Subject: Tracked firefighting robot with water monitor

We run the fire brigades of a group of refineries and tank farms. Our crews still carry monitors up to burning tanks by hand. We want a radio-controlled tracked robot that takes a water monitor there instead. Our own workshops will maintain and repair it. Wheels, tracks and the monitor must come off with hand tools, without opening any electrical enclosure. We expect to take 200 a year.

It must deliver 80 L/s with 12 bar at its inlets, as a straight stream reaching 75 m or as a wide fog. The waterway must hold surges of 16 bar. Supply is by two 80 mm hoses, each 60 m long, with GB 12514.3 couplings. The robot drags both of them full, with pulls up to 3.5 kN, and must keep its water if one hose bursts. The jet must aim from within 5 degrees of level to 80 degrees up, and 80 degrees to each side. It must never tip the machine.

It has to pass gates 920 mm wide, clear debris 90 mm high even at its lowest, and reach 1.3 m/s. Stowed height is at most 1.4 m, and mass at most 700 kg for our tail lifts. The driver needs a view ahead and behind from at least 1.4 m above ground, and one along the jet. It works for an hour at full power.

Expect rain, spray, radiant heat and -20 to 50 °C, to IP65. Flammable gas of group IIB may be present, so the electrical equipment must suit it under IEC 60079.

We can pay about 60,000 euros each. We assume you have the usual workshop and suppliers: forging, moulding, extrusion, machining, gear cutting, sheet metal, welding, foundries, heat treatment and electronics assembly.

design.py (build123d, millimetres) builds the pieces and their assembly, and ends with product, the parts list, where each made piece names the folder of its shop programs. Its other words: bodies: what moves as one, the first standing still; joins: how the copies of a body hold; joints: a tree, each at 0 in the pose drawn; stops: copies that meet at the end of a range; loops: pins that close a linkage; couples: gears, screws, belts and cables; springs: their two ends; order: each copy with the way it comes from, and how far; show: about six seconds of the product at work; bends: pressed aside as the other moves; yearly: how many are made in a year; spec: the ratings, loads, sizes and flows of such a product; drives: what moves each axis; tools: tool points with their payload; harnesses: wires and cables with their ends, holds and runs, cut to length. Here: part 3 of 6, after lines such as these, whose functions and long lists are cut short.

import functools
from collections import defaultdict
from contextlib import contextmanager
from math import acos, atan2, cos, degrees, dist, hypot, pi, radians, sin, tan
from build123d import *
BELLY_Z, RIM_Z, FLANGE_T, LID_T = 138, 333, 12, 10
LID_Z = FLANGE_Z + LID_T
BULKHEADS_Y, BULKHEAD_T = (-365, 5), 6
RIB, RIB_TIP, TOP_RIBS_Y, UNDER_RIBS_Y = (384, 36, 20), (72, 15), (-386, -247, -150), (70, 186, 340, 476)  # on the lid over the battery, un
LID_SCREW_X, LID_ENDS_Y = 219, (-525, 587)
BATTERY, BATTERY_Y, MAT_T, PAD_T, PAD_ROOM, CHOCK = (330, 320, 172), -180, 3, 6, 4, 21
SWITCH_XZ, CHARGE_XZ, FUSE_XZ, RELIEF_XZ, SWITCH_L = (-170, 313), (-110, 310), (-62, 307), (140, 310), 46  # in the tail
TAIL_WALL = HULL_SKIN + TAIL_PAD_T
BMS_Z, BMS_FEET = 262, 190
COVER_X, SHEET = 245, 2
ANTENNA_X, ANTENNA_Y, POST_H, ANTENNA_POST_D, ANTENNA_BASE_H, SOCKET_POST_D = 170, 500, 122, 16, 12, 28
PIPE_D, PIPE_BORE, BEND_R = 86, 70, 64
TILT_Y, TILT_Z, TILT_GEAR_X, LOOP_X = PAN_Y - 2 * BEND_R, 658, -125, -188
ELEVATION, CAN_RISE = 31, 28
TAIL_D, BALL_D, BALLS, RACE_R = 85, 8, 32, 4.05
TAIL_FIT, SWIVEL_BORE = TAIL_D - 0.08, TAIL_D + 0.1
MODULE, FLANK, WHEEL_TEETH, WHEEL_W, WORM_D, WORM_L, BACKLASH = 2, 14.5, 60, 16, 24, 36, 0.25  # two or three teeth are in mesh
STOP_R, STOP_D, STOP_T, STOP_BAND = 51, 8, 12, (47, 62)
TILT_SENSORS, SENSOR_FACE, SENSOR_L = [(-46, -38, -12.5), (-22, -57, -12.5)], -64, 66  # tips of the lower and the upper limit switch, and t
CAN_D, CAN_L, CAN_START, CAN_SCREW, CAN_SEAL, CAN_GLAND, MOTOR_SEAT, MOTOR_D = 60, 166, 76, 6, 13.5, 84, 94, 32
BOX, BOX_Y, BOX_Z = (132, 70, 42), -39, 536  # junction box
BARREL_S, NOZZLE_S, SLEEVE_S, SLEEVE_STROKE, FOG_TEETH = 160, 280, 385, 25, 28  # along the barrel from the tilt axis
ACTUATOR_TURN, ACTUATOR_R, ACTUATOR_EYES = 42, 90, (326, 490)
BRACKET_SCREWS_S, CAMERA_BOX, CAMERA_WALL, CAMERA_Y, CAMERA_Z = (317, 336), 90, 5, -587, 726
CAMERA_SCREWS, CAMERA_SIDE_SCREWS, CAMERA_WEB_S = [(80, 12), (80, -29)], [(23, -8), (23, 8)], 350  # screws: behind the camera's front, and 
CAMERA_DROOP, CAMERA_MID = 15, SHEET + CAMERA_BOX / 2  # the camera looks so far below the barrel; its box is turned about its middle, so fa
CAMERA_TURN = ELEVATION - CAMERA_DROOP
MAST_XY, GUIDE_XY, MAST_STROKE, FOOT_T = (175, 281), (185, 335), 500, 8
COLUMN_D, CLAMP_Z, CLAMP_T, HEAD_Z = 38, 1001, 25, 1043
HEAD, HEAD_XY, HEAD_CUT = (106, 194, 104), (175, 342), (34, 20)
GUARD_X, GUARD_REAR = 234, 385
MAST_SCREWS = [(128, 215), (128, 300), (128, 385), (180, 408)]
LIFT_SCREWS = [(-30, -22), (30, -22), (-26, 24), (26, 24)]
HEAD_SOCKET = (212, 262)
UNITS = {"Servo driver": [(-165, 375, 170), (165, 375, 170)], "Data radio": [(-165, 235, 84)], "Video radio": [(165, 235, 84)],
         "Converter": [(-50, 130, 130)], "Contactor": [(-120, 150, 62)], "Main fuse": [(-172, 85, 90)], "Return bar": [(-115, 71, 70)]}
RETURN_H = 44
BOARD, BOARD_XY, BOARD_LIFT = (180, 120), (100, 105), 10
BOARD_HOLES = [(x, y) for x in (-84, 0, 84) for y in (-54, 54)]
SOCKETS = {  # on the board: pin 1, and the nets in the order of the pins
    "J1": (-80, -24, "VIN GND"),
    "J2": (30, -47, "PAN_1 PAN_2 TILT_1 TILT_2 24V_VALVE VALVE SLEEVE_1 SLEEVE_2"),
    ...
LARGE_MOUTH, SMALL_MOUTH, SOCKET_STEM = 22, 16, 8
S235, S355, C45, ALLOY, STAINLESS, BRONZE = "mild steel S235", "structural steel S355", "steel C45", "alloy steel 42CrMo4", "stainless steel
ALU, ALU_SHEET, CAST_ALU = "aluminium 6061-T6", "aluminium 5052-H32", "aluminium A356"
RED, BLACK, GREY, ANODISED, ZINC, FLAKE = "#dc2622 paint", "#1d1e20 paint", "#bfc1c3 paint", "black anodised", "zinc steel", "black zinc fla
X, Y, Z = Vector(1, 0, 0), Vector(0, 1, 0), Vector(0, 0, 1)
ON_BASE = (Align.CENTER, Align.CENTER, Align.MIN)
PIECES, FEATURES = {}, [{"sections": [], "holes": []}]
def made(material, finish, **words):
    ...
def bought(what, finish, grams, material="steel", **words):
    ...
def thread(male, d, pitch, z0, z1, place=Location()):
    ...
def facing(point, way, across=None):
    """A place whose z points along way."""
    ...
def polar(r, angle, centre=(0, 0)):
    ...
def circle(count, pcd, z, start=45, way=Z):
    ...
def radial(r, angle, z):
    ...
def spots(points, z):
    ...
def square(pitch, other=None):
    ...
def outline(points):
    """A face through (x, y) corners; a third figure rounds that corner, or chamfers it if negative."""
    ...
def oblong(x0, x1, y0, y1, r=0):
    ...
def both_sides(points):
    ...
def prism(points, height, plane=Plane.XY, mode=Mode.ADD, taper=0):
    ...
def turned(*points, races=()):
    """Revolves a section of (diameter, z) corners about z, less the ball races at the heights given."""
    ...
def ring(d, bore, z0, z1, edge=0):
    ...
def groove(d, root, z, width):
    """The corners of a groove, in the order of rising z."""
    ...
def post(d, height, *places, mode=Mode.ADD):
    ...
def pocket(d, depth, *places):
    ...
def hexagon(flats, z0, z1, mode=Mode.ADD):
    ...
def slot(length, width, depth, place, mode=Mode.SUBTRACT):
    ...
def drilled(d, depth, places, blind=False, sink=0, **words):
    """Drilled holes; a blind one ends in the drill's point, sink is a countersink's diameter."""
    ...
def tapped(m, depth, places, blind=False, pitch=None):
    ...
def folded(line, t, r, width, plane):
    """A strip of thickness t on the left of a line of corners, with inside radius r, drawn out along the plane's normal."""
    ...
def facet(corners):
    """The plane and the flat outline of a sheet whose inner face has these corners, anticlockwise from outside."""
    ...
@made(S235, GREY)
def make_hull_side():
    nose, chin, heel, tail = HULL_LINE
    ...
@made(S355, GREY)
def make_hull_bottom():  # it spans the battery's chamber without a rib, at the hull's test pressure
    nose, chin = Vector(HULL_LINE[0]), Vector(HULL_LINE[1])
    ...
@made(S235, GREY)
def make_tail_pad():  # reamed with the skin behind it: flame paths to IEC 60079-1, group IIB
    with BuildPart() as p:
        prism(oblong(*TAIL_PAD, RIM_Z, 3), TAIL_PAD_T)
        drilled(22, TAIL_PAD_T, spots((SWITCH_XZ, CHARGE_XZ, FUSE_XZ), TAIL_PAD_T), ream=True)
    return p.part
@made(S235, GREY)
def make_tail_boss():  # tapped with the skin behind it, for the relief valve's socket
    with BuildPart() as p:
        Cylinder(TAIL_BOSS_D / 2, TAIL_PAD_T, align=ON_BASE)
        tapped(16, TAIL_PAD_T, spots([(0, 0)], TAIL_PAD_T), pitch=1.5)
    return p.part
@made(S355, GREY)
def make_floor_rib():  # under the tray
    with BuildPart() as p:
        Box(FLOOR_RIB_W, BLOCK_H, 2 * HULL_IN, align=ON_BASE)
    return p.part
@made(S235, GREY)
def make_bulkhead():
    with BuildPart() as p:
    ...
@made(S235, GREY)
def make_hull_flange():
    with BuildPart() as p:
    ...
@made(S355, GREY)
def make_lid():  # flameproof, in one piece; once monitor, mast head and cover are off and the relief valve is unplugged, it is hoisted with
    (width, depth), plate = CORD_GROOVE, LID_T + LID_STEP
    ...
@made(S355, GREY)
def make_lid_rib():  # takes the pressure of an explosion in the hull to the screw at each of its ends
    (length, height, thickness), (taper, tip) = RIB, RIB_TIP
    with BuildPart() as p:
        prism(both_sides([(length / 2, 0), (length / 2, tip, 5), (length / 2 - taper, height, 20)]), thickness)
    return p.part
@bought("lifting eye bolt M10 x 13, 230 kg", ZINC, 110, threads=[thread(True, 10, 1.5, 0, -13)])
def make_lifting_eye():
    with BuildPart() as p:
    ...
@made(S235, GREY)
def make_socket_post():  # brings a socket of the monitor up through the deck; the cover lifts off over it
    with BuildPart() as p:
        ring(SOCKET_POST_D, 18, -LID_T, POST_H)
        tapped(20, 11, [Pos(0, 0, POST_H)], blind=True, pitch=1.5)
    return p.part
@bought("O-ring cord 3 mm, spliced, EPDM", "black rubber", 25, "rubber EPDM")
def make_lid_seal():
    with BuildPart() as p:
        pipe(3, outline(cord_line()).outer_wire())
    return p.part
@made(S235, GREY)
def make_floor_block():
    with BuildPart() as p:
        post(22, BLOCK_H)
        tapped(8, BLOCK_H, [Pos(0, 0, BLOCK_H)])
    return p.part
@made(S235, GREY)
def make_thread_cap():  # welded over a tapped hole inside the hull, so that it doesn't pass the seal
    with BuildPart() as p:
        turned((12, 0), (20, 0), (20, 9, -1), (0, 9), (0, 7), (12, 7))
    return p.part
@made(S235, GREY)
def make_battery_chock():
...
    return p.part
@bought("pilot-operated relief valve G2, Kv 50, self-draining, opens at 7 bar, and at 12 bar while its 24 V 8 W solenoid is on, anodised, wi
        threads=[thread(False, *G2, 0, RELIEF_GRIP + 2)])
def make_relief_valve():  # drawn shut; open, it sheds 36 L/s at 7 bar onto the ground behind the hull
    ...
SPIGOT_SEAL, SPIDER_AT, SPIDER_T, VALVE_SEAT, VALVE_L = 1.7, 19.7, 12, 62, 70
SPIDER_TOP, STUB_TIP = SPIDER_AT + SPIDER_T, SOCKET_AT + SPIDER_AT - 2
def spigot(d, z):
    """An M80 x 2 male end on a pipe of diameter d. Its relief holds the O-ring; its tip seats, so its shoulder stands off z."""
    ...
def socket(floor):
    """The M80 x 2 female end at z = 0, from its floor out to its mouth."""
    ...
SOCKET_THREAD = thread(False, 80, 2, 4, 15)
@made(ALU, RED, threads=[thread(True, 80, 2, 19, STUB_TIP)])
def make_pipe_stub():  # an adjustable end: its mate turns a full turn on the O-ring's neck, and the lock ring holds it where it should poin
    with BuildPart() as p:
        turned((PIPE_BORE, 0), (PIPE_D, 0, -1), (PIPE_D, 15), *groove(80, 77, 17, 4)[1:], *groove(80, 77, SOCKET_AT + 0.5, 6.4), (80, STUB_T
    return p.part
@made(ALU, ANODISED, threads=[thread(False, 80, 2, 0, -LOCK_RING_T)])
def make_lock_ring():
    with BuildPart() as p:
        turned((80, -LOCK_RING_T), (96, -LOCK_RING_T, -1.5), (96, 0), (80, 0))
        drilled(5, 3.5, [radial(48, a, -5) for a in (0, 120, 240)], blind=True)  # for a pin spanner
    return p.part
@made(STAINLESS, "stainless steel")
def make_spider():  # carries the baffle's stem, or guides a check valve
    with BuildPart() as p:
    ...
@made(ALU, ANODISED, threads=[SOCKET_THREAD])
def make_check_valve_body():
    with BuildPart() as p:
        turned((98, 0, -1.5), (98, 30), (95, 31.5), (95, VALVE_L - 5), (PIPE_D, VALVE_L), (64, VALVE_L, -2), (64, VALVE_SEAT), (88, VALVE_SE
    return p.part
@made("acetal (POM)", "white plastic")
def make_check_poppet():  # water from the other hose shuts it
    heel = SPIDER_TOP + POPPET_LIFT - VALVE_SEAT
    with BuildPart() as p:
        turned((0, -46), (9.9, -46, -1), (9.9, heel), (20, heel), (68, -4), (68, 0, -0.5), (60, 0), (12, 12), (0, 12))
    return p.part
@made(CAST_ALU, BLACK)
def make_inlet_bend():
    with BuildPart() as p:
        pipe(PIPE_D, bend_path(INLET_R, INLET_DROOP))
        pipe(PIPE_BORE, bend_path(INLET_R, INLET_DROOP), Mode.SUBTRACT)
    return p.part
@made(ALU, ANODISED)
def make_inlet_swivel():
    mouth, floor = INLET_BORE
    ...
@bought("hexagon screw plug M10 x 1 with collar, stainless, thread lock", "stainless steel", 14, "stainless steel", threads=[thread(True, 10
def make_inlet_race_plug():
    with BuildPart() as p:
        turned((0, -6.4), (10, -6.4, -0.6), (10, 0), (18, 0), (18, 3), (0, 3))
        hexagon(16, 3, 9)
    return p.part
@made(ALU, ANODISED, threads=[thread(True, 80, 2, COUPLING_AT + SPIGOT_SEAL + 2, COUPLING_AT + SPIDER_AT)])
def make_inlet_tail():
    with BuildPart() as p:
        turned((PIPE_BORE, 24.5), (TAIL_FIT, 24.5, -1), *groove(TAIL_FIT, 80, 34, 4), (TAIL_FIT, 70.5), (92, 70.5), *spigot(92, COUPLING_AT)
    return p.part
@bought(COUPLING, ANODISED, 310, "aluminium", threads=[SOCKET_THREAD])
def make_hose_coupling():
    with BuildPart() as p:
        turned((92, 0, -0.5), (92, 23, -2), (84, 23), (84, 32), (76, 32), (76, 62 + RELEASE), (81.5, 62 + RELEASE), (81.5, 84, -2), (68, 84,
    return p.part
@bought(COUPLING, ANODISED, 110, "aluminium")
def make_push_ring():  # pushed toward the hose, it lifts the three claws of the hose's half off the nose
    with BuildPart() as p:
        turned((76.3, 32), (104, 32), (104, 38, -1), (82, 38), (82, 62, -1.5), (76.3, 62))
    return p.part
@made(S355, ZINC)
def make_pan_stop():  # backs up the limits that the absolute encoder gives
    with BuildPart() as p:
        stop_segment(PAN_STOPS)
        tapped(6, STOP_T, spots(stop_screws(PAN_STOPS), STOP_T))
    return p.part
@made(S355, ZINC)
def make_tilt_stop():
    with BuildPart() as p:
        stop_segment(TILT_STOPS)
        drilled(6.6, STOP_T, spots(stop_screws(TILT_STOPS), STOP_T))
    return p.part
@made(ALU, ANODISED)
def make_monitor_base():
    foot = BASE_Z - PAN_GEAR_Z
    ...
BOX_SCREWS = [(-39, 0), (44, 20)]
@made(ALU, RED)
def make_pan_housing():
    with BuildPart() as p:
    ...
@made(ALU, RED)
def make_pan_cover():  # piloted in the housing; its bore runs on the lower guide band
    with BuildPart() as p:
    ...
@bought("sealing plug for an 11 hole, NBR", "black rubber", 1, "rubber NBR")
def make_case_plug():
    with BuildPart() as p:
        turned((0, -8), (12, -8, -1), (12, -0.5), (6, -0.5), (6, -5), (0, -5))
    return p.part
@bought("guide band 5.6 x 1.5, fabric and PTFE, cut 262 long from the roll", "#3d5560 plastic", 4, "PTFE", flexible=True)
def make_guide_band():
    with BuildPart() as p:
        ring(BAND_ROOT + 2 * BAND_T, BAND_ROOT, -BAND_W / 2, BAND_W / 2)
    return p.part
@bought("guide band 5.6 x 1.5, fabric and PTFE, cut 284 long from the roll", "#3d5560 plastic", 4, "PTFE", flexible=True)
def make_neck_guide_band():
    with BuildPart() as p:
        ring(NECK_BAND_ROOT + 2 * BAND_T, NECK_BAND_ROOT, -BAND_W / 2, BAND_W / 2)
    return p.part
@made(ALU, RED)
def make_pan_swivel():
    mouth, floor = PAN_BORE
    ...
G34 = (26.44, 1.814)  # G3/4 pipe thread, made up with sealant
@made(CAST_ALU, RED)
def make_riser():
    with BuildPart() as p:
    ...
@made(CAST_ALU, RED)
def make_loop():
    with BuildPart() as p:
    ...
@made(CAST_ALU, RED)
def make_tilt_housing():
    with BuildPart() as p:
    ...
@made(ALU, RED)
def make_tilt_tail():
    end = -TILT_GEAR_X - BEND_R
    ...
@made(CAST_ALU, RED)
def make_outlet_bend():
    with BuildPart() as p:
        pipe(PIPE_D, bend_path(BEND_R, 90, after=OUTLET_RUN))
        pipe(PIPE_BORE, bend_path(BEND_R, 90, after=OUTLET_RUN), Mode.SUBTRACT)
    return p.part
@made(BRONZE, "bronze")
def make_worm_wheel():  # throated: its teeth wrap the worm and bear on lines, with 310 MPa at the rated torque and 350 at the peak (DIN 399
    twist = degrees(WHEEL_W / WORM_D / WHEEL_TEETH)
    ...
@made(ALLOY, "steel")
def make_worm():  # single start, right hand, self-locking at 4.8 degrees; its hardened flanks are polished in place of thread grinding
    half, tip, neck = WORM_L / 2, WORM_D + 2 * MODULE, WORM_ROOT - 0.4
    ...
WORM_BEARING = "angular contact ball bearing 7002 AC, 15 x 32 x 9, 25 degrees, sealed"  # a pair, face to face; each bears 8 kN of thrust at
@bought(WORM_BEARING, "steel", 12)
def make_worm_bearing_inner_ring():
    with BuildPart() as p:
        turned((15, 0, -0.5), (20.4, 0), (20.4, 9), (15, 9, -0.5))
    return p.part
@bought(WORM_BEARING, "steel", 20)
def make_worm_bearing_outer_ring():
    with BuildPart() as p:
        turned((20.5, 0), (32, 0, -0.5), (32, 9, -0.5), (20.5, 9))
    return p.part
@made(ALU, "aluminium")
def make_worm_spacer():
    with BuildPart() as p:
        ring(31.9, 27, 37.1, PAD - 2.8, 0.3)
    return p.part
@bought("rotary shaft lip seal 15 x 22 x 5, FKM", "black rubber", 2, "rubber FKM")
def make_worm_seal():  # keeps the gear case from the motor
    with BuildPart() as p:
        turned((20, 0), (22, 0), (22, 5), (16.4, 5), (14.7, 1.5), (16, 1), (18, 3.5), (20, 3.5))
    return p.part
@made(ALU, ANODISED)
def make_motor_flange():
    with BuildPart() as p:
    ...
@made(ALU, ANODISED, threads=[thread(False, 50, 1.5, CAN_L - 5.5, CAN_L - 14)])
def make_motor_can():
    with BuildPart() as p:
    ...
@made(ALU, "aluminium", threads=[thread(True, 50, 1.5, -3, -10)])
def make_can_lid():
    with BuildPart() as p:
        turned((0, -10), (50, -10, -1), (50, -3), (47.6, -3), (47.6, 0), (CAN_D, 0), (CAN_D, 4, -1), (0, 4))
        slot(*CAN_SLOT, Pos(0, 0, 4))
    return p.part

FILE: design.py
PIECES["Black can lid"] = {**PIECES["Can lid"], "finish": ANODISED}
GEARMOTOR = "DC gear motor, 32 mm motor on a 42 mm planetary head, 24 V 80 W, 100 rpm and 6 N m at its shaft, with multi-turn absolute encoder (SSI, RS-422) and lead"


@bought(GEARMOTOR, "steel", 750, threads=[thread(False, 4, 0.7, 0, 9, c) for c in circle(4, 35, 0)])
def make_gearmotor():  # its lead lies in the gap of 7 round the motor while the can goes on
    with BuildPart() as p:
        turned((10.1, -2), (21.95, -2), (21.95, 0), (42, 0), (42, 52, -1), (MOTOR_D, 52), (MOTOR_D, 128, -2), (0, 128), (0, 20), (10.1, 20))
        pocket(4, 9, *circle(4, 35, 9))
    return p.part


@bought(GEARMOTOR, "steel", 22)
def make_gearmotor_shaft():
    with BuildPart() as p:
        turned((0, -18), (10, -18, -0.5), (10, 19.9), (0, 19.9))
        for s in (-1, 1):
            prism(oblong(-6, 6, s * 3, s * 6), -12, Plane.XY.offset(-7), Mode.SUBTRACT)
    return p.part


@bought("bearing ball 8 mm, Torlon (PAI)", "#a8842c plastic", 0.4, "PAI")
def make_swivel_ball():  # steel balls would dent the hard-anodised races
    with BuildPart() as p:
        Sphere(BALL_D / 2)
    return p.part


@bought("hardened dowel pin 8 x 30, ISO 8734", "steel", 12, "bearing steel 100Cr6")
def make_stop_pin():
    with BuildPart() as p:
        turned((0, -30), (STOP_D, -30, -0.5), (STOP_D, 0, -0.5), (0, 0))
    return p.part


@bought("parallel key DIN 6885 B 8 x 7 x 16, stainless", "stainless steel", 7)
def make_wheel_key():  # two to a wheel, as the tail's wall takes no deeper one: 50 MPa on their flanks at the peak torque
    with BuildPart() as p:
        Box(WHEEL_W, 8, 7, align=ON_BASE)
    return p.part


@bought("spiral retaining ring for an 85 shaft, two turns of 0.8 flat wire, stainless", "stainless steel", 19)
def make_spiral_ring():
    with BuildPart() as p:
        ring(93, 81.5, -0.8, 0.8)
    return p.part


@bought("Hall proximity sensor M8 x 1, 3 mT, 12 V, NPN, with lead", "chrome", 30, "brass", threads=[thread(True, 8, 1, 0, 50)])
def make_tilt_sensor():
    with BuildPart() as p:
        turned((0, 0), (8, 0, -0.5), (8, 50), (12, 50), (12, 62), (9, SENSOR_L), (0, SENSOR_L))
    return p.part


BOX_POCKET, BOX_REBATE = (oblong(wall - BOX[0] / 2, BOX[0] / 2 - wall, wall - BOX[1] / 2, BOX[1] / 2 - wall, 17 - wall) for wall in (6, 3))
BOX_LID_T, REBATE = 4, 2
BOX_CORNERS = square(BOX[0] - 9, BOX[1] - 9)
BOX_PORTS = {name: facing((s * BOX[0] / 2, y, z), X * s) for name, s, y, z in (
    ("highest", -1, -19, 13), ("lowest", -1, 0, 13), ("tilt", -1, 19, 13), ("sleeve", -1, -10, 31), ("camera", -1, 10, 31), ("pan", 1, 19, 13), ("valve", 1, 10, 31))}
TRUNK_PORTS = [facing((x, BOX[1] / 2, 24), Y) for x in (20, -15)]


@made(ALU, RED)
def make_junction_box():
    with BuildPart() as p:
        Box(*BOX, align=ON_BASE)
        prism(BOX_POCKET, BOX[2], Plane.XY.offset(4), Mode.SUBTRACT)
        prism(BOX_REBATE, -REBATE, Plane.XY.offset(BOX[2]), Mode.SUBTRACT)
        drilled(5.5, 4, [facing((x, y, 0), -Z) for x, y in BOX_SCREWS])
        tapped(3, 4, [facing((s * 15, 0, 0), -Z) for s in (-1, 1)])
        tapped(4, 8, spots(BOX_CORNERS, BOX[2]), blind=True)
        tapped(12, 9, list(BOX_PORTS.values()), pitch=1.5)
        tapped(16, 6, TRUNK_PORTS, pitch=1.5)
    return p.part


@made(ALU_SHEET, RED)
def make_junction_lid():
    with BuildPart() as p:
        prism(oblong(-BOX[0] / 2, BOX[0] / 2, -BOX[1] / 2, BOX[1] / 2, 1), BOX_LID_T)
        drilled(4.5, BOX_LID_T, spots(BOX_CORNERS, BOX_LID_T))
    return p.part


@bought("closed-cell EPDM foam cord 3 x 3, spliced", "black rubber", 1, "foam")
def make_junction_gasket():
    with BuildPart() as p:
        prism(BOX_REBATE, 3)
        prism(BOX_POCKET, 3, mode=Mode.SUBTRACT)
    return p.part


@bought("multi-tier spring terminal block, 26 potentials, 6 A", "grey plastic", 60, "PA6")
def make_terminal_block():
    with BuildPart() as p:
        prism([(-32, -27), (32, -27), (32, 27), (29, 27), (29, 6), (-29, 6), (-29, 27), (-32, 27)], 34)
        pocket(3.4, 34, Pos(-15, 0, 34), Pos(15, 0, 34))
        pocket(8, 27, Pos(-15, 0, 34), Pos(15, 0, 34))
    return p.part


# ---------------------------------------------------------------- nozzle and sprayer
BARREL_L = NOZZLE_S - BARREL_S


@made(ALU, ANODISED, threads=[SOCKET_THREAD, thread(True, 80, 2, BARREL_L + SPIGOT_SEAL + 2, BARREL_L + SPIDER_AT)])
def make_barrel():  # screwed home in the nozzle with thread lock; the two are turned until the camera hangs plumb, and the lock ring is drawn up
    with BuildPart() as p:
        turned((94, 0, -1.5), (94, 24), (88, 28), *spigot(88, BARREL_L), (PIPE_BORE, SPIDER_AT), *socket(SPIDER_AT))
    return p.part


NOZZLE_L, NOZZLE_SEALS, GUIDE_AT, STEM_L, BAFFLE_L, BAFFLE_CAP, BAFFLE_D = 252, (165, 240), 120, 219, 40, 17, 67


@made(ALU, ANODISED, threads=[SOCKET_THREAD])
def make_nozzle_body():
    with BuildPart() as p:
        turned((92, 0, -1), (92, 18), (102, 22), (102, 65, -2), (90, 65), (90, SLEEVE_S - NOZZLE_S - 1), (TAIL_FIT, SLEEVE_S - NOZZLE_S - 1), *[c for z in NOZZLE_SEALS for c in groove(TAIL_FIT, 79.8, z, 4)],
               (TAIL_FIT, NOZZLE_L, -2), (66, NOZZLE_L, -1), (66, SPIDER_TOP), (77, SPIDER_TOP), (77, 20), *socket(20))
        for a in (0, 180):
            prism(oblong(CAMERA_BOX / 2, 55, -30, 30), 70, Plane(Rot(0, 0, a)), Mode.SUBTRACT)  # flats for the camera's brackets
            tapped(5, 6.3, [radial(CAMERA_BOX / 2, a, s - NOZZLE_S) for s in BRACKET_SCREWS_S], blind=True)
        pocket(18, 2, radial(51, ACTUATOR_TURN, ACTUATOR_EYES[0] - NOZZLE_S))
        tapped(6, 9.5, [radial(49, ACTUATOR_TURN, ACTUATOR_EYES[0] - NOZZLE_S)], blind=True)
        slot(SLEEVE_STROKE + 8, 8.2, 4, radial(TAIL_D / 2, 0, GUIDE_AT + SLEEVE_STROKE / 2))  # guides and stops the sleeve
    return p.part


TOOTH_SEAT, TOOTH_PCD, RIM_HOLE = 153, 120, polar(74, 55)


@made(ALU, ANODISED)
def make_pattern_sleeve():  # back, it lets the cone of water out through the teeth; forward, its bore turns the cone into a jet
    with BuildPart() as p:
        turned((SWIVEL_BORE, 0, -1), (104, 0, -2), (104, 56), (134, 66, 5), (136, 136, 4), (165, 148, 4), (165, 175, 3), (156, 175), (136, 166), (136, TOOTH_SEAT), (SWIVEL_BORE, TOOTH_SEAT, -1))
        pocket(6, 9, Pos(*RIM_HOLE, 175))
        tapped(3, 5, circle(4, TOOTH_PCD, TOOTH_SEAT, 0), blind=True)
        tapped(8, 10, [radial(52, 0, NOZZLE_S + GUIDE_AT - SLEEVE_S)])
        pocket(18, 2, radial(68, ACTUATOR_TURN, ACTUATOR_EYES[1] - SLEEVE_S))
        tapped(6, 14, [radial(66, ACTUATOR_TURN, ACTUATOR_EYES[1] - SLEEVE_S)], blind=True)
    return p.part


@made(ALU, "aluminium")
def make_fog_tooth_ring():
    with BuildPart() as p:
        turned((108, 0), (135.85, 0, -0.7), (135.85, 8), (131, 8), (131, 20, -1), (122, 20), (108, 9))
        with Locations((0, 0, 8)), PolarLocations(TOOTH_PCD / 2, FOG_TEETH):
            Box(20, 6, 14, align=ON_BASE, mode=Mode.SUBTRACT)
        drilled(3.4, 8, circle(4, TOOTH_PCD, 0, 0, -Z))
    return p.part


@made(STAINLESS, "stainless steel")
def make_baffle_stem():
    with BuildPart() as p:
        post(18, STEM_L)
        tapped(10, 20, [Pos(0, 0, STEM_L), facing((0, 0, 0), -Z)], blind=True)
    return p.part


# 80 L/s takes 0.7 MPa at the nozzle, 1.0 in the pedestal under the monitor and 1.2 at the couplings.
@made(ALU, ANODISED)
def make_baffle():  # a cone of 118 degrees; it leaves 2,190 mm2 at the lip and 2,160 in the sleeve
    with BuildPart() as p:
        turned((10.2, 0), (20, 0), (BAFFLE_D, 14), (BAFFLE_D, BAFFLE_L, -3), (10.2, BAFFLE_L))
    return p.part


@made(ALU, "aluminium")
def make_baffle_cap():
    with BuildPart() as p:
        turned((10.2, 0), (BAFFLE_D, 0, -0.5), (BAFFLE_D, 6, -1.5), (32, 6), (32, BAFFLE_CAP, -2), (10.2, BAFFLE_CAP))
    return p.part


EYES_APART, ACTUATOR_PORT, ACTUATOR_GLAND_L = ACTUATOR_EYES[1] - ACTUATOR_EYES[0], radial(16, -65 - ACTUATOR_TURN, 105), 26
SLEEVE_DRIVE = "linear actuator 24 V 12 W, lead screw, 600 N, 25 mm stroke, with potentiometer and end switches, IP67"


@bought(SLEEVE_DRIVE, ANODISED, 380, "aluminium")
def make_sleeve_actuator():
    with BuildPart() as p:
        turned((0, 12), (36, 12, -2), (36, 118, -2), (20, 118), (20, 145), (12.1, 145), (12.1, 80), (0, 80))
        prism(oblong(-6, 6, -8, 8), 22, Plane.XY.offset(-9))
        pocket(6.2, 12, radial(6, 0, 0))
        pocket(15, 3, ACTUATOR_PORT * Pos(0, 0, 3))
    return p.part


@bought(SLEEVE_DRIVE, "chrome", 16, "brass")
def make_actuator_gland():
    with BuildPart() as p:
        turned((0, 0), (15, 0), (15, 18), (11, 20), (11, ACTUATOR_GLAND_L, 2), (0, ACTUATOR_GLAND_L))
        hexagon(17, 9, 17)
    return p.part


@bought(SLEEVE_DRIVE, "stainless steel", 70)
def make_sleeve_actuator_rod():
    with BuildPart() as p:
        post(12, EYES_APART - 89, Pos(0, 0, 80))
        prism(oblong(-6, 6, -8, 8), 18, Plane.XY.offset(EYES_APART - 9))
        pocket(6.2, 12, radial(6, 0, EYES_APART))
    return p.part


@made(ALU, ANODISED)
def make_long_actuator_post():
    with BuildPart() as p:
        ring(17.5, 6.6, 0, ACTUATOR_R - 6 - 49)
    return p.part


@made(ALU, ANODISED)
def make_short_actuator_post():
    with BuildPart() as p:
        ring(17.5, 6.6, 0, ACTUATOR_R - 6 - 66)
    return p.part


BRACKET_SCREWS = [polar(s, 180 - ELEVATION, (TILT_Y, TILT_Z)) for s in BRACKET_SCREWS_S]


@made(ALU_SHEET, BLACK)
def make_camera_bracket():
    with BuildPart() as p:
        prism([(174, 98, 4), (120, 122, 4), (68, 28, 20), (58, -45, 12), (96, -48, 3), (110, 20, 20)], 3)
        pocket(5.5, 3, *[Pos(y - CAMERA_Y, z - CAMERA_Z, 3) for y, z in BRACKET_SCREWS])
        pocket(5.5, 3, *[Pos(CAMERA_MID, 0, 3) * Rot(0, 0, -CAMERA_TURN) * Pos(y - CAMERA_MID, z, 0) for y, z in CAMERA_SCREWS])
    return p.part


@made("aluminium 6063-T6", BLACK)
def make_camera_box():
    half, room = CAMERA_BOX / 2, CAMERA_BOX / 2 - CAMERA_WALL
    with BuildPart() as p:
        prism(oblong(-half, half, -half, half), -CAMERA_BOX, Plane.XY.offset(-SHEET))
        prism(oblong(-room, room, -room, room), -CAMERA_BOX, Plane.XY.offset(-SHEET), Mode.SUBTRACT)
        tapped(5, CAMERA_WALL, [facing((s * half, z, -y), X * s) for y, z in CAMERA_SCREWS for s in (-1, 1)])
        tapped(3, CAMERA_WALL, [facing((s * half, z, -y), X * s) for y, z in CAMERA_SIDE_SCREWS for s in (-1, 1)])
    return p.part


@made(ALU_SHEET, BLACK)
def make_camera_web():  # stands on the box, and closes the gap between the brackets up to the nozzle
    middle = Vector(TILT_Y - CAMERA_Y - CAMERA_MID, CAMERA_Z - TILT_Z, 0).rotate(Axis.Z, -ELEVATION)  # the box's, along the barrel and above its axis
    foot = middle.Y + (CAMERA_BOX / 2 + (middle.X - CAMERA_WEB_S) * sin(radians(CAMERA_DROOP))) / cos(radians(CAMERA_DROOP))
    with BuildPart() as p:
        prism(oblong(0.5 - CAMERA_BOX / 2, CAMERA_BOX / 2 - 0.5, foot, -24), 3)
        pocket(93, 3, Pos(0, 0, 3))
    return p.part


@made(ALU_SHEET, BLACK)
def make_camera_front():
    with BuildPart() as p:
        Box(CAMERA_BOX, CAMERA_BOX, SHEET, align=ON_BASE)
        pocket(60.4, SHEET, Pos(0, 0, SHEET))
    return p.part


CAMERA_STUDS = circle(2, 56, -38, 90, -Z)


@made(ALU_SHEET, BLACK)
def make_camera_back():
    with BuildPart() as p:
        Box(CAMERA_BOX, CAMERA_BOX, 4, align=ON_BASE)
        pocket(4.5, 4, *circle(2, 56, 4, 90))
        tapped(12, 4, [Pos(0, 0, 4)], pitch=1.5)
    return p.part


VISOR_R, VISOR_ARC, VISOR_L = 41, 110, 28


@made(ALU_SHEET, BLACK)
def make_camera_visor():
    with BuildPart() as p:
        revolve(Rot(0, 0, 90 - VISOR_ARC / 2) * (Plane.XZ * outline(oblong(VISOR_R, VISOR_R + SHEET, 0, VISOR_L))), Axis.Z, VISOR_ARC)
    return p.part


@made(ALU, "aluminium", threads=[thread(True, 60, 1.5, 3, 11)])
def make_camera_body():
    with BuildPart() as p:
        turned((8, -38), (68, -38, -1), (68, 0), (57.6, 0), (57.6, 3), (60, 3), (60, 11, -1), (46, 11, -0.5), (46, -32), (8, -32))
        tapped(4, 10, CAMERA_STUDS, blind=True)
    return p.part


@made(ALU, "chrome", threads=[thread(False, 60, 1.5, 0, 9)])
def make_camera_bezel():
    with BuildPart() as p:
        turned((60, 0), (78, 0, -0.5), (78, 17, 3), (50, 17, -1.5), (50, 14), (60.5, 14), (60.5, 9), (60, 9))
    return p.part


@bought("toughened glass window 57 x 5", "clear", 32, "glass")
def make_camera_window():
    with BuildPart() as p:
        post(57, 5)
    return p.part


@bought("camera module 1080p, 60 degrees, 12 V 2 W, with infrared LED ring and balanced video output", "#45484c plastic", 60, "ABS")
def make_camera_module():  # its back is potted once it is wired
    with BuildPart() as p:
        turned((0, -6), (7.8, -6), (7.8, 0), (45.8, 0), (45.8, 36), (20, 36), (20, 42), (14, 42), (12, 39), (0, 39))
        post(5, 4, *circle(10, 35, 36))
    return p.part


VALVE_H, VALVE_SIDE = 98, facing((0, 0, 48), Y, X)


@bought("solenoid valve G3/4, 24 V 8 W, normally closed, 16 bar, stainless, with lead", "stainless steel", 900, "stainless steel", threads=[thread(True, *G34, 0, -13), thread(False, *G34, VALVE_H, VALVE_H - 18), thread(True, 8, 1.25, 112, 118, VALVE_SIDE)])
def make_spray_valve():
    side = VALVE_SIDE
    with BuildPart() as p:
        turned((0, -13), (G34[0], -13, -1), (G34[0], 0), (35, 0), (35, VALVE_H), (0, VALVE_H))
        hexagon(36, 8, 24)
        hexagon(36, VALVE_H - 20, VALVE_H)
        post(30, 24, side)
        post(54, 14, side * Pos(0, 0, 18))
        post(8, 6, *[side * c for c in circle(4, 42, 32)])
        post(24, 34, side * Pos(0, 0, 32))
        post(14, 46, side * Pos(0, 0, 66))
        post(8, 6, side * Pos(0, 0, 112))
        pocket(G34[0], 18, Pos(0, 0, VALVE_H))
        pocket(18, VALVE_H + 13, Pos(0, 0, VALVE_H))
    return p.part


@bought(PIECES["Spray valve"]["bought"], "black plastic", 250, "PA6")
def make_spray_valve_coil():
    with BuildPart() as p:
        turned((14, 0), (54, 0, 3), (54, 46, 5), (14, 46))
        post(22, 36, facing((0, 20, 16), Y))
    return p.part


SPRAY_JETS, SPRAY_HEAD_AT = 6, 126


@made(ALU, ANODISED, threads=[thread(True, *G34, -4, -15), thread(True, 24, 1.5, 139, 146)])
def make_sprayer_body():
    with BuildPart() as p:
        turned((16, -15), (G34[0], -15, -1.4), (G34[0], -4), (23.4, -4), (23.4, 0), (54, 0, -3), *groove(54, 50, 14, 3), (54, 28), (62, 30), (62, 34), (52, 36), (52, 68), (56, 70), (56, 106), (38, 114), (38, 124),
               (30, 127), (30, 136), (21.6, 136), (21.6, 139), (24, 139), (24, 146, -1), (16, 146))
        drilled(4, 8, [radial(15, 360 * k / SPRAY_JETS, 131.5) for k in range(SPRAY_JETS)])
    return p.part


@made(ALU, ANODISED, threads=[thread(False, 24, 1.5, 10, 18)])
def make_sprayer_head():  # its hollow cone spreads the six jets down into a curtain round the robot
    with BuildPart() as p:
        turned((56, 0), (72, 0, -2), (72, 20, -2), (44, 20), (40, 25), (0, 25), (0, 22), (24.4, 22), (24.4, 18), (24, 18), (24, 10), (35, 10))
        pocket(20, 20, *circle(SPRAY_JETS, 80, 20, 30))
    return p.part


# ---------------------------------------------------------------- mast and antennas
MAST_Z = LID_Z + FOOT_T
GUIDE_DRAIN = 8
GUIDE_OFF = (GUIDE_XY[0] - MAST_XY[0], GUIDE_XY[1] - MAST_XY[1])
CLIPS = [*[facing((GUARD_X - 26, GUARD_REAR, z), Y, X) for z in (560, 970)], facing((GUARD_X - 3, 334, 970), -X, Y)]  # hold the head's cable
LIFT = "linear actuator 24 V 40 W, self-locking lead screw, 500 N, 500 mm stroke, with Hall encoder, end switches, lead and M12 plug"


@made(S235, BLACK)
def make_mast_foot():
    room = 13  # round a screw of the lid
    notch, front, rear = LID_SCREW_X - room, UNDER_RIBS_Y[2] - room, UNDER_RIBS_Y[2] + room
    x, y = GUIDE_XY
    with BuildPart() as p:
        prism([(114, 198, 6), (GUARD_X, 198, 2), (GUARD_X, front), (notch, front, 3), (notch, rear, 3), (GUARD_X, rear), (GUARD_X, 422, 6), (114, 422, 6)], FOOT_T)
        prism(oblong(x, LID_SCREW_X, y - GUIDE_DRAIN / 2, y + GUIDE_DRAIN / 2, 3), FOOT_T, mode=Mode.SUBTRACT)  # drains the guide tube
        pocket(9, FOOT_T, *spots(MAST_SCREWS, FOOT_T))
        tapped(6, FOOT_T, [Pos(*MAST_XY) * s for s in spots(LIFT_SCREWS, FOOT_T)])
    return p.part


@made(S235, BLACK)
def make_guide_tube():
    with BuildPart() as p:
        ring(30, 24, 0, CLAMP_Z - MAST_Z + 12)
    return p.part


@made(S235, BLACK)
def make_mast_guard():
    top, side = CLAMP_Z - 4, Plane.YZ.offset(GUARD_X - 3)
    with BuildPart() as p:
        folded([(GUARD_X, 202), (GUARD_X, GUARD_REAR), (GUARD_X - 32, GUARD_REAR)], 3, 3, top - MAST_Z, Plane.XY.offset(MAST_Z))
        prism([(202, top), (227, 846), (240, MAST_Z), (190, MAST_Z), (190, top)], 3, side, Mode.SUBTRACT)
        for z in (560, 700, 840):
            prism([(262, z - 24, 2), (296, z - 4, 2), (296, z + 24, 2), (262, z + 4, 2)], 3, side, Mode.SUBTRACT)
        tapped(3, 3, CLIPS)
    return p.part


@bought(LIFT, "aluminium", 1500, "aluminium")
def make_lift_column():
    top = CLAMP_Z + CLAMP_T - MAST_Z
    with BuildPart() as p:
        prism(oblong(-38, 38, -30, 32, 6), 9)
        post(COLUMN_D, top)
        pocket(28.1, top - 40, Pos(0, 0, top))
        pocket(6.6, 9, *spots(LIFT_SCREWS, 9))
    return p.part


@bought(LIFT, "black paint", 1300, "aluminium")
def make_lift_motor():
    with BuildPart() as p:
        prism(oblong(-23, 23, -80, -COLUMN_D / 2 - 1, 8), 197, Plane.XY.offset(9))
        prism(oblong(-15, 15, -40, 0, 2), 50, Plane.XY.offset(9))  # gear case, saddled on the column
        pocket(COLUMN_D, 50, Pos(0, 0, 59))
    return p.part


@bought(LIFT, "#1d1e20 anodised", 600, "aluminium", threads=[thread(False, 8, 1.25, HEAD_Z - MAST_Z, HEAD_Z - MAST_Z - 18)])
def make_lift_rod():
    with BuildPart() as p:
        post(28, HEAD_Z - MAST_Z - 40, Pos(0, 0, 40))
        pocket(8, 18, Pos(0, 0, HEAD_Z - MAST_Z))
    return p.part


CLAMP_OUTLINE = [(-25, -25, 20), (25, -25, 20), (31, 70, 6), (10, 100, 4), (-15, 100, 4), (-15, 40, 12), (-25, 22, 12)]


@made(ALU, ANODISED)
def make_mast_clamp():
    with BuildPart() as p:
        prism(CLAMP_OUTLINE, CLAMP_T)
        pocket(COLUMN_D + 0.2, CLAMP_T, Pos(0, 0, CLAMP_T))
        pocket(22, CLAMP_T, Pos(*GUIDE_OFF, CLAMP_T))
        pocket(30.2, 12, Pos(*GUIDE_OFF, 12))
        tapped(6, 11, [facing((-15, GUIDE_OFF[1], 6), -X)])
        tapped(6, 15, [facing((-15, GUIDE_OFF[1], CLAMP_T - 6.5), -X)])
    return p.part


@made("acetal (POM)", "black plastic")
def make_guide_bush():
    with BuildPart() as p:
        turned((16.2, -50), (21.9, -50, -1), *groove(21.9, 19.5, -6.5, 6.4), (21.9, 0), (28, 0), (28, 8, -1), (16.2, 8))
    return p.part


@made(STAINLESS, "stainless steel")
def make_guide_rod():
    with BuildPart() as p:
        post(16, MAST_STROKE + 100, Pos(0, 0, -MAST_STROKE - 100))
        tapped(8, 16, [Location()], blind=True)
    return p.part


HEAD_X, HEAD_Y, HEAD_TOP = HEAD[0] / 2 - SHEET, HEAD[1] / 2 - SHEET, HEAD[2] - SHEET  # inside the hood
HEAD_EAVE, HEAD_RIDGE = HEAD_TOP - HEAD_CUT[1], HEAD_X - HEAD_CUT[0]
HEAD_FACET = facet([(HEAD_X, 0, HEAD_TOP), (HEAD_X, HEAD_Y, HEAD_EAVE), (HEAD_RIDGE, HEAD_Y, HEAD_TOP)])
HEAD_SCREWS, HEAD_EYE, HEAD_LED = (-60, 60), 57, (40, 20)


def in_head(point):
    return point[0] - HEAD_XY[0], point[1] - HEAD_XY[1]


@made(ALU, BLACK)
def make_head_base():
    with BuildPart() as p:
        prism(oblong(-HEAD_X + 0.1, HEAD_X - 0.1, -HEAD_Y + 0.3, HEAD_Y - 0.3, 3), 10)
        drilled(9, 10, spots([in_head(MAST_XY), in_head(GUIDE_XY)], 10))
        tapped(16, 10, spots([in_head(HEAD_SOCKET)], 10), pitch=1.5)
        tapped(4, 8, [facing((s * (HEAD_X - 0.1), y, 5), X * s) for s in (-1, 1) for y in HEAD_SCREWS], blind=True)
    return p.part


@bought("self-adhesive closed-cell EPDM foam strip 4 x 3", "black rubber", 2, "foam")
def make_head_seal():  # the hood squeezes it by 1
    with BuildPart() as p:
        prism(oblong(-HEAD_X - 1, HEAD_X + 1, -HEAD_Y - 1, HEAD_Y + 1), 3)
        prism(oblong(3 - HEAD_X, HEAD_X - 3, 3 - HEAD_Y, HEAD_Y - 3), 3, mode=Mode.SUBTRACT)
    return p.part


@made(S235, BLACK)
def make_head_side():
    with BuildPart() as p:
        prism([(-HEAD_Y, 0), (HEAD_Y, 0), (HEAD_Y, HEAD_EAVE), (0, HEAD_TOP), (-HEAD_Y, HEAD_EAVE)], SHEET)
        pocket(4.5, SHEET, *[Pos(y, 5, SHEET) for y in HEAD_SCREWS])
    return p.part


@made(S235, BLACK)
def make_head_end():
    with BuildPart() as p:
        prism(both_sides([(HEAD_X + SHEET, 0), (HEAD_X + SHEET, HEAD_EAVE - 1.2), (HEAD_RIDGE, HEAD_TOP)]), SHEET)
        pocket(60.4, SHEET, Pos(0, HEAD_EYE, SHEET))
        pocket(8, SHEET, Pos(*HEAD_LED, SHEET))
    return p.part


@made(S235, BLACK)
def make_head_roof():
    with BuildPart() as p:
        prism(both_sides([(HEAD_RIDGE, -HEAD_Y), (HEAD_X, 0), (HEAD_RIDGE, HEAD_Y)]), SHEET)
    return p.part


@made(S235, BLACK)
def make_head_facet():
    with BuildPart() as p:
        prism([(*corner, 0.5) for corner in HEAD_FACET[1]], SHEET)
    return p.part


@bought("sintered breather vent plug 8 mm, stainless", "stainless steel", 5)
def make_head_vent():
    with BuildPart() as p:
        turned((0, -6), (7.9, -6, -0.5), (7.9, 0), (14, 0), (14, 3, -1), (5, 3), (5, 2), (0, 2))
    return p.part


@made(S235, GREY)
def make_antenna_post():  # its bore passes an SMA plug
    with BuildPart() as p:
        ring(ANTENNA_POST_D, 11, -LID_T, POST_H - ANTENNA_BASE_H)
        tapped(12, 10, [Pos(0, 0, POST_H - ANTENNA_BASE_H)], blind=True, pitch=1)
    return p.part


@bought("potted antenna base M12 x 1 with seal, M10 x 1 socket, coax lead and SMA plug", "black plastic", 25, "brass",
        threads=[thread(True, 12, 1, 0, -SOCKET_STEM), thread(False, 10, 1, ANTENNA_BASE_H, 1)])
def make_antenna_base():  # the whip screws into it, so the coax never turns
    with BuildPart() as p:
        turned((0, -SOCKET_STEM), (12, -SOCKET_STEM, -0.6), (12, 0), (ANTENNA_POST_D, 0), (ANTENNA_POST_D, ANTENNA_BASE_H, -1), (10, ANTENNA_BASE_H), (10, 1), (0, 1))
    return p.part


@bought("whip antenna 433 MHz, 780 long, M10 x 1 stud, with base seal", "stainless steel", 60, threads=[thread(True, 10, 1, 0, -10)])
def make_whip_antenna():
    with BuildPart() as p:
        turned((0, -10), (10, -10), (10, 0), (14, 0), (14, 8), (8, 12), (6, 50), (3.5, 54), (3.5, 446), (2.5, 450), (2.5, 780), (0, 780))
    return p.part


@bought(PIECES["Whip antenna"]["bought"], "black plastic", 10, "PVC")
def make_antenna_coil():
    with BuildPart() as p:
        ring(9, 3.5, 396, 446, 1)
    return p.part


@bought("whip antenna 350 MHz, 620 long, M10 x 1 stud, with base seal", "stainless steel", 65, threads=[thread(True, 10, 1, 0, -10)])
def make_video_antenna():
    with BuildPart() as p:  # it stands behind the mast
        turned((0, -10), (10, -10), (10, 0), (14, 0), (14, 8), (8, 12), (6, 50), (3.5, 54), *groove(3.5, 9, 180, 40), *groove(3.5, 9, 450, 40), (3.5, 620), (0, 620))
    return p.part


# ---------------------------------------------------------------- electrics
def unit(name, width, length, height):
    """A case on a foot with a screw hole at each end."""
    feet = UNITS[name][0][2]
    prism(oblong(-width / 2, width / 2, -feet / 2 - 6, feet / 2 + 6, 3), 4)
    prism(oblong(-width / 2, width / 2, -length / 2, length / 2, 3), height)
    pocket(4.5, 4, Pos(0, -feet / 2, 4), Pos(0, feet / 2, 4))


def receptacle(columns, place):
    """A Micro-Fit socket with two rows."""
    for wall, mode in ((1, Mode.ADD), (0, Mode.SUBTRACT)):
        half = 1.5 * columns + 0.6 + wall
        prism(oblong(-half, half, -3.6 - wall, 3.6 + wall), 6, Plane(place), mode)


@bought("servo driver 48 V, 50 A, 120 A peak, CAN, with precharge and brake output", "#2b2d30 anodised", 1100, "aluminium")
def make_servo_driver():
    with BuildPart() as p:
        unit("Servo driver", 56, 154, 60)
        post(6, 10, *spots([(-14, -64), (14, -64)], 60))
        prism(oblong(-8, 8, -25, 9), 68)  # the phases' terminals
        receptacle(4, facing((0, 50, 60), Z, Y))
        receptacle(2, facing((12, -77, 42), -Y, X))
    return p.part


@bought("data radio 433 MHz, 12 V 5 W", "aluminium", 200, "aluminium")
def make_data_radio():
    with BuildPart() as p:
        unit("Data radio", 56, 70, 24)
        receptacle(2, facing((28, -20, 14), X, Y))
        post(6, 6, facing((-18, -35, 14), -Y))
    return p.part


@bought("video radio 350 MHz with three balanced inputs and splitter, 12 V 8 W", "aluminium", 300, "aluminium")
def make_video_radio():
    with BuildPart() as p:
        unit("Video radio", 56, 70, 30)
        receptacle(5, facing((-28, -20, 14), -X, Y))
        post(6, 6, facing((18, -35, 14), -Y))
    return p.part


@bought("DC/DC converter 48 V to 24 V, 300 W, with input fuse", "aluminium", 700, "aluminium")
def make_converter():
    with BuildPart() as p:
        unit("Converter", 64, 114, 38)
    return p.part


CONTACTOR_H, CONTACTOR_STUDS = 58, [(-13, 0), (13, 0)]


@bought("DC contactor 150 A, coil 24 V 6 W", "black plastic", 430, "PA6")
def make_contactor():
    with BuildPart() as p:
        unit("Contactor", 50, 46, CONTACTOR_H)
        post(6, 14, *spots(CONTACTOR_STUDS, CONTACTOR_H))
    return p.part


@bought("bolt-down fuse block 80 V: back-up fuse 125 A, and behind it a 30 A fuse for the charging lead", "black plastic", 150, "PA6")
def make_main_fuse():  # only a short in the hull's own leads blows these: breaker and fuses in the tail go first
    with BuildPart() as p:
        unit("Main fuse", 30, 74, 24)
        prism(oblong(0, 26, 13, 37, 3), 24)
        post(6, 10, *spots([(0, -25), (0, 25), (18, 25)], 24))
    return p.part


@bought("insulated bus bar 150 A, three M6 studs", "black plastic", 90, "PA6")
def make_return_bar():
    with BuildPart() as p:
        unit("Return bar", 26, 60, RETURN_H)
        post(6, 10, *spots([(0, -22), (0, 0), (0, 22)], RETURN_H))
    return p.part


BATTERY_STUDS = [(-120, 50), (-120, -50)]


@bought("lithium battery 13S, 48 V 100 Ah, with thermistor and balance socket", "#27476e paint", 42000, "aluminium")
def make_battery():
    with BuildPart() as p:
        Box(*BATTERY, align=ON_BASE)
        fillet(p.edges().filter_by(Axis.Y), 4)
        post(8, 12, *spots(BATTERY_STUDS, BATTERY[2]))
        prism(oblong(90, 120, -25, 25), 14, Plane.XY.offset(BATTERY[2]))
    return p.part


@bought("battery management and protection unit 13S, 150 A", "#2b2d30 anodised", 600, "aluminium")
def make_battery_manager():
    with BuildPart() as p:
        prism(oblong(-BMS_FEET / 2 - 8, BMS_FEET / 2 + 8, -35, 35, 3), 4)
        prism(oblong(-85, 85, -35, 35, 3), 26)
        pocket(5.5, 4, Pos(-BMS_FEET / 2, 0, 4), Pos(BMS_FEET / 2, 0, 4))
        post(6, 10, facing((-65, 35, 14), Y), facing((-25, 35, 14), Y))
    return p.part


PANEL_SEAL = [(30.4, 0), (30.4, -1.5), (25, -1.5), (25, 0)]  # the O-ring's groove in a fitting's shoulder
NECK_PLAIN, NECK_END = TAIL_WALL - 2, TAIL_WALL + 8
PANEL_NECK, PANEL_THREAD = [(21.92, 0), (21.92, NECK_PLAIN), (22, NECK_PLAIN), (22, NECK_END)], thread(True, 22, 1.5, NECK_PLAIN, NECK_END)  # its plain length is the flame path


@bought("rotary battery main switch with 100 A circuit breaker, 80 V, flameproof brass M22 neck and spindle, IP67", "#d01818 plastic", 220, "PA6", threads=[PANEL_THREAD])
def make_main_switch():  # its knob resets it
    with BuildPart() as p:
        turned((0, -4), (38, -4), (38, 0), *PANEL_SEAL, *PANEL_NECK, (0, NECK_END))
        prism(oblong(-28, 28, -18, 18, 3), SWITCH_L - 4, Plane.XY.offset(-SWITCH_L))
        prism(oblong(-3, 3, -9, 9, 2), NECK_END + 20)
    return p.part


FUSE_L = 40


@bought("panel fuse holder 10 x 38, flameproof brass M22 neck and screw cap, IP67, with fuse 15 A, 80 V", "black plastic", 45, "PA6", threads=[PANEL_THREAD])
def make_converter_fuse():  # changed from outside
    with BuildPart() as p:
        turned((0, -FUSE_L), (22, -FUSE_L, -1), (22, -4), (34, -4), (34, 0), *PANEL_SEAL, *PANEL_NECK, (19, NECK_END), (19, NECK_END + 12, -1), (0, NECK_END + 12))
    return p.part


@bought("charging socket 2-pole 60 V 20 A, potted in a flameproof brass M22 neck, IP67, with cap and 20 A fuse", "black plastic", 50, "PA6", threads=[PANEL_THREAD])
def make_charging_socket():
    with BuildPart() as p:
        turned((0, -20), (34, -20, -2), (34, 0), *PANEL_SEAL, *PANEL_NECK, (19, NECK_END), (19, NECK_END + 8, -2), (0, NECK_END + 8))
    return p.part


@made("FR4", "green plastic")
def make_control_board():
    with BuildPart() as p:
        prism(oblong(-BOARD[0] / 2, BOARD[0] / 2, -BOARD[1] / 2, BOARD[1] / 2), 1.6)
        pocket(3.2, 1.6, *spots(BOARD_HOLES, 1.6))
        pocket(3, 1.6, *[Pos(*SOCKETS["J1"][:2]) * Pos(s * 6.17, -6, 1.6) for s in (-1, 1)])  # the pegs of the Mega-Fit socket
    return p.part


@bought("hexagon spacer M3 x 10, male and female", "brass", 2, "brass", threads=[thread(True, 3, 0.5, 0, -4), thread(False, 3, 0.5, BOARD_LIFT, 3)])
def make_board_spacer():
    with BuildPart() as p:
        hexagon(5.5, 0, BOARD_LIFT)
        post(3, 4, Pos(0, 0, -4))
        pocket(3, 7, Pos(0, 0, BOARD_LIFT))
    return p.part


def gland(m, bore, stem=6):
    turned((bore, -stem), (m, -stem), (m, 0), (m + 1, 0), (m + 1, 18, 2), (bore, 18))
    for z in (0, 7):
        hexagon(m + 3, z, z + 4 + z / 2)
    pocket(bore, 24, Pos(0, 0, 18))


@bought("flameproof cable gland M12 x 1.5, nickel-plated", "chrome", 16, "brass", threads=[thread(True, 12, 1.5, 0, -6)])
def make_small_gland():
    with BuildPart() as p:
        gland(12, 6.2)
    return p.part


@bought("flameproof cable gland M16 x 1.5, nickel-plated", "chrome", 26, "brass", threads=[thread(True, 16, 1.5, 0, -SOCKET_STEM)])
def make_large_gland():
    with BuildPart() as p:
        gland(16, 7.6, SOCKET_STEM)
    return p.part


def bulkhead_socket(m, flats, d, insert, mouth, room):
    turned((0, -SOCKET_STEM), (m, -SOCKET_STEM, -1), (m, 0), (d, 0), (d, mouth, -0.5), (d - 3, mouth), (d - 3, mouth - room), (insert, mouth - room), (insert, mouth), (0, mouth))
    hexagon(flats, 0, 4)


@bought("flameproof bulkhead socket M23, M20 x 1.5 stem with seal, IP67, with potted lead", "chrome", 70, "brass", threads=[thread(True, 20, 1.5, 0, -SOCKET_STEM)])
def make_large_socket():
    with BuildPart() as p:
        bulkhead_socket(20, 25, 23, 17, LARGE_MOUTH, 12)
    return p.part


@bought("flameproof bulkhead socket M12, M16 x 1.5 stem with seal, IP67, with potted lead", "chrome", 25, "brass", threads=[thread(True, 16, 1.5, 0, -SOCKET_STEM), thread(False, 12, 1, SMALL_MOUTH, 7)])
def make_small_socket():
    with BuildPart() as p:
        bulkhead_socket(16, 19, 15, 8.1, SMALL_MOUTH, 9)
    return p.part


HEAD_PLUG_L = 32


@bought("moulded M12 plug, 8-pole, IP67, with bend guard", "black plastic", 20, "PA6", threads=[thread(True, 12, 1, 0, -7)])
def make_head_plug():
    with BuildPart() as p:
        turned((8.3, -7), (12, -7), (12, 0), (22, 0), *[c for z in (7, 15, 23) for c in groove(22, 16, z, 3)], (22, HEAD_PLUG_L, -2), (0, HEAD_PLUG_L), (0, 0.5), (8.3, 0.5))
    return p.part


@bought("rubber grommet for a 20 hole in 6 plate", "black rubber", 3, "rubber EPDM")
def make_bulkhead_grommet():  # the chambers are joined by potted bushings
    with BuildPart() as p:
        turned((11, -BULKHEAD_T - 2), (23, -BULKHEAD_T - 2, -1), *groove(23, 20, -BULKHEAD_T / 2, BULKHEAD_T), (23, 2, -1), (11, 2))
    return p.part


@bought("screw-down cable clamp for 6 mm cable", "black plastic", 3, "PA6")
def make_cable_clamp():
    with BuildPart() as p:
        prism([(-5, 0), (17, 0), (17, 18, 5), (5, 18, 5), (5, 5), (-5, 5)], 12, Plane.XZ.offset(-6))
        pocket(6.2, 12, facing((11, 6, 12), Y))
        pocket(3.4, 5, Pos(0, 0, 5))
    return p.part


@bought("bonded cable tie mount 20 x 20", "black plastic", 2, "PA6")
def make_tie_mount():
    with BuildPart() as p:
        Box(20, 20, 2, align=ON_BASE)
        Box(10, 6, 5, align=ON_BASE)
        prism(oblong(-3, 3, -3, 3), 1.8, Plane.XY.offset(2), Mode.SUBTRACT)
    return p.part


SEAL_T = 1.5


@bought("bonded sealing washer M10, 10.7 x 16 x 1.5, stainless with EPDM lip", "stainless steel", 1, "stainless steel")
def make_small_bonded_seal():
    with BuildPart() as p:
        ring(16, 10.7, 0, SEAL_T)
    return p.part


@bought("bonded sealing washer M12, 12.7 x 18 x 1.5, stainless with EPDM lip", "stainless steel", 1, "stainless steel")
def make_large_bonded_seal():
    with BuildPart() as p:
        ring(18, 12.7, 0, SEAL_T)
    return p.part


@bought("thread sealing washer M8, 8.2 x 14 x 1.5, stainless with EPDM lip", "stainless steel", 1, "stainless steel")
def make_sensor_seal():
    with BuildPart() as p:
        ring(14, 8.2, 0, SEAL_T)
    return p.part


CLIP_EYES = [polar(53, a) for a in (-62, -32)]


@bought("pipe clip 94 mm with two eyes for 6 mm cable", "black plastic", 8, "PA6")
def make_barrel_clip():
    with BuildPart() as p:
        ring(97, 94, 0, 8)
        post(11, 8, *spots(CLIP_EYES, 0))
        pocket(6.2, 8, *spots(CLIP_EYES, 8))
    return p.part


@bought("panel nut M16 x 1", "stainless steel", 4, threads=[thread(False, 16, 1, 0, 4)])
def make_sensor_nut():
    with BuildPart() as p:
        hexagon(19, 0, 4)
        pocket(16, 4, Pos(0, 0, 4))
    return p.part

@bought("panel nut M22 x 1.5", "stainless steel", 8, threads=[thread(False, 22, 1.5, 0, 5)])
def make_panel_nut():
    with BuildPart() as p:
        hexagon(27, 0, 5)
        pocket(22, 5, Pos(0, 0, 5))
    return p.part


# ---------------------------------------------------------------- standard parts
FLATS = {4: 7, 5: 8, 6: 10, 8: 13, 10: 16, 12: 18, 16: 24, 24: 36}
CAP_HEADS, KEYS = {3: 5.5, 4: 7, 5: 8.5, 6: 10, 8: 13, 10: 16}, {3: 2.5, 4: 3, 5: 4, 6: 5, 8: 6, 10: 8}
BUTTON_HEADS = {3: 5.7, 4: 7.6, 5: 9.5, 6: 10.5, 10: 17.5}
BEARINGS = {"6002": (15, 20.4, 32, 9), "6204": (20, 28.6, 47, 14)}

@functools.cache
def make_standard(name):
    """A screw, nut, clip, magnet, O-ring or bearing ring, by its entry in the list of pieces."""
    kind, size = PIECES[name]["bought"].split()
    d, length = ([float(n) for n in size.lstrip("M").split("x")] + [0])[:2]
    shank = [(0, -length), (d, -length, -0.1 * d)]
    with BuildPart() as p:
        if kind == "ISO4762":
            turned(*shank, (d, 0), (CAP_HEADS[d], 0), (CAP_HEADS[d], d, -0.1 * d), (0, d))
            hexagon(KEYS[d], 0.45 * d, d, Mode.SUBTRACT)
        elif kind == "ISO7380":
            turned(*shank, (d, 0), (BUTTON_HEADS[d], 0), (BUTTON_HEADS[d], 0.1 * d), (1.3 * d, 0.55 * d, 0.4 * d), (0, 0.55 * d))
            hexagon(0.62 * d, 0.2 * d, d, Mode.SUBTRACT)
        elif kind == "ISO10642":
            turned(*shank, (d, -0.62 * d), (2.24 * d, 0), (0, 0))
            hexagon(0.62 * d, -0.44 * d, 0, Mode.SUBTRACT)
        elif kind == "ISO4017":
            turned(*shank, (d, 0), (0, 0))
            hexagon(FLATS[d], 0, {5: 3.5, 6: 4, 8: 5.3, 10: 6.4, 12: 7.5}[d])
        elif kind == "ISO4026":
            turned(*shank[:1], (d, -length, -0.6), (d, 0), (0, 0))
            hexagon(d / 2, -0.3 * d, 0, Mode.SUBTRACT)
        elif kind == "ISO4035":
            hexagon(FLATS[d], 0, d / 2)
            post(d, d, mode=Mode.SUBTRACT)
        elif kind == "MAGNET":
            turned((0, 0), (d, 0, -0.3), (d, length, -0.3), (0, length))
        elif kind == "DIN6799":
            ring(2 * d, d, 0, 1)
            prism(oblong(0, d, -0.43 * d, 0.43 * d), 1, mode=Mode.SUBTRACT)
        elif kind == "ORING":
            Torus((d + length) / 2, length / 2)
        elif "inner" in name:
            bore, split, _, width = BEARINGS[size]
            turned((bore, 0, -0.5), (split, 0), (split, width), (bore, width, -0.5))
        else:
            _, split, outside, width = BEARINGS[size]
            turned((split + 0.1, 0), (outside, 0, -0.5), (outside, width, -0.5), (split + 0.1, width))
    return p.part


# ---------------------------------------------------------------- fitting: every copy's place, in the order of assembly
PLACES, BODIES, JOINS, ORDER = defaultdict(list), defaultdict(list, hull=[]), [], []
JOINTS, STOPS, LOOPS, COUPLES, SPRINGS, BENDS, DRIVES = [], [], [], [], [], [], []
BENCH, CARRIER, RIMS, GLANDS, PORTS = [ORDER], ["hull"], {}, {}, {}


def copy(name, place):
    PLACES[name].append(place)
    BODIES[CARRIER[-1]].append(f"{name}-{len(PLACES[name])}")
    return BODIES[CARRIER[-1]][-1]


def along(place, way=Z):
    return (place * Pos(way)).position - place.position


def numbers(vector):
    return [round(v, 6) for v in vector]


def spot(place, x=0, y=0, z=0):
    return numbers((place * Pos(x, y, z)).position)


def step(copies, way=None, travel=80, **words):
    BENCH[-1].append({"put": list(copies), **({} if way is None else {"from": numbers(way), "travel": travel}), **words})


def join(how, one, *others):
    JOINS.extend([one, other, how] for other in others)


def fit(name, place, way=1, travel=80, to=(), **words):
    """Puts one copy. way: where it comes from, or 1 or -1 for its own z; to: the join and the copies it is joined to."""
    new = copy(name, place)
    step([new], along(place) * way if isinstance(way, int) else way, travel, **words)
    if to:
        join(to[0], new, *to[1:])
    return new


def fit_all(name, places, way=1, travel=40, to=()):
    """Puts copies that all come from one side."""
    new = [copy(name, place) for place in places]
    step(new, along(places[0]) * way if isinstance(way, int) else way, travel)
    for one in new if to else ():
        join(to[0], one, *to[1:])
    return new


def standard(name, size, finish="stainless steel"):
    PIECES.setdefault(name, {"bought": size, "finish": finish})
    return name


def screws(name, size, places, finish="stainless steel", **words):
    new = [copy(standard(f"{name}, thread lock", size, finish), place) for place in places]
    step(new, None if words else along(places[0]), float(size.split("x")[-1]) + 4, **words)
    return new


def sealed_screws(name, size, seal, places, finish="stainless steel"):
    fit_all(seal, places, travel=10)
    screws(name, size, [place * Pos(0, 0, SEAL_T) for place in places], finish)


def bearing(size, place, way, seat, inner_body, outer_body, travel=70):
    own = {WORM_BEARING: "Worm", IDLER_BEARING: "Idler"}.get(size)
    names = [f"{own} bearing {half} ring" if own else standard(f"Bearing {size} {half} ring", f"BEARING {size}", "steel") for half in ("inner", "outer")]
    with body(inner_body):
        inner = copy(names[0], place)
    with body(outer_body):
        outer = copy(names[1], place)
    step([inner, outer], along(place) * way, travel)
    join("press", outer, seat)
    return inner


def o_rings(size, places, dressing="", rubber="EPDM"):
    return [fit(standard(f"O-ring {size} {rubber}{dressing}", f"ORING {size}", "black rubber"), place, None, in_place="opened") for place in places]


@contextmanager
def body(name):
    CARRIER.append(name)
    yield
    CARRIER.pop()


@contextmanager
def group(name, way=None, travel=150, **words):
    """What is built aside, and then put as one."""
    BENCH.append([])
    yield
    steps = BENCH.pop()
    BENCH[-1].append({"group": name, "steps": steps})
    step([f"@{name}"], way, travel, **words)


def joint(name, kind, on, place, axis=None, **words):
    JOINTS.append({"name": name, "type": kind, "on": on, "moves": name, "at": spot(place), "axis": numbers(along(place) if axis is None else axis), **words})


def outward(s, x, at, turn=0):
    """A place on side s whose z points away from the hull; its x lies at turn from rearward."""
    return facing((s * x, *at), X * s, (0, *polar(1, turn)))


def flank(s, x, t, at=(0, 0), turn=0):
    """The place of a plate drawn in (y, z) that lies from x to x + t on side s."""
    return outward(1, x if s > 0 else -x - t, at, turn)


def across(y):
    """The place of a plate drawn in (x, z) whose rear face lies at y."""
    return facing((0, y, 0), -Y, X)


def mirrored(plane):
    """The place of the same flat facet, turned over, on the other side."""
    flip = lambda v: Vector(-v.X, v.Y, v.Z)
    return facing(flip(plane.origin + plane.z_dir * SHEET), -flip(plane.z_dir), flip(plane.x_dir))
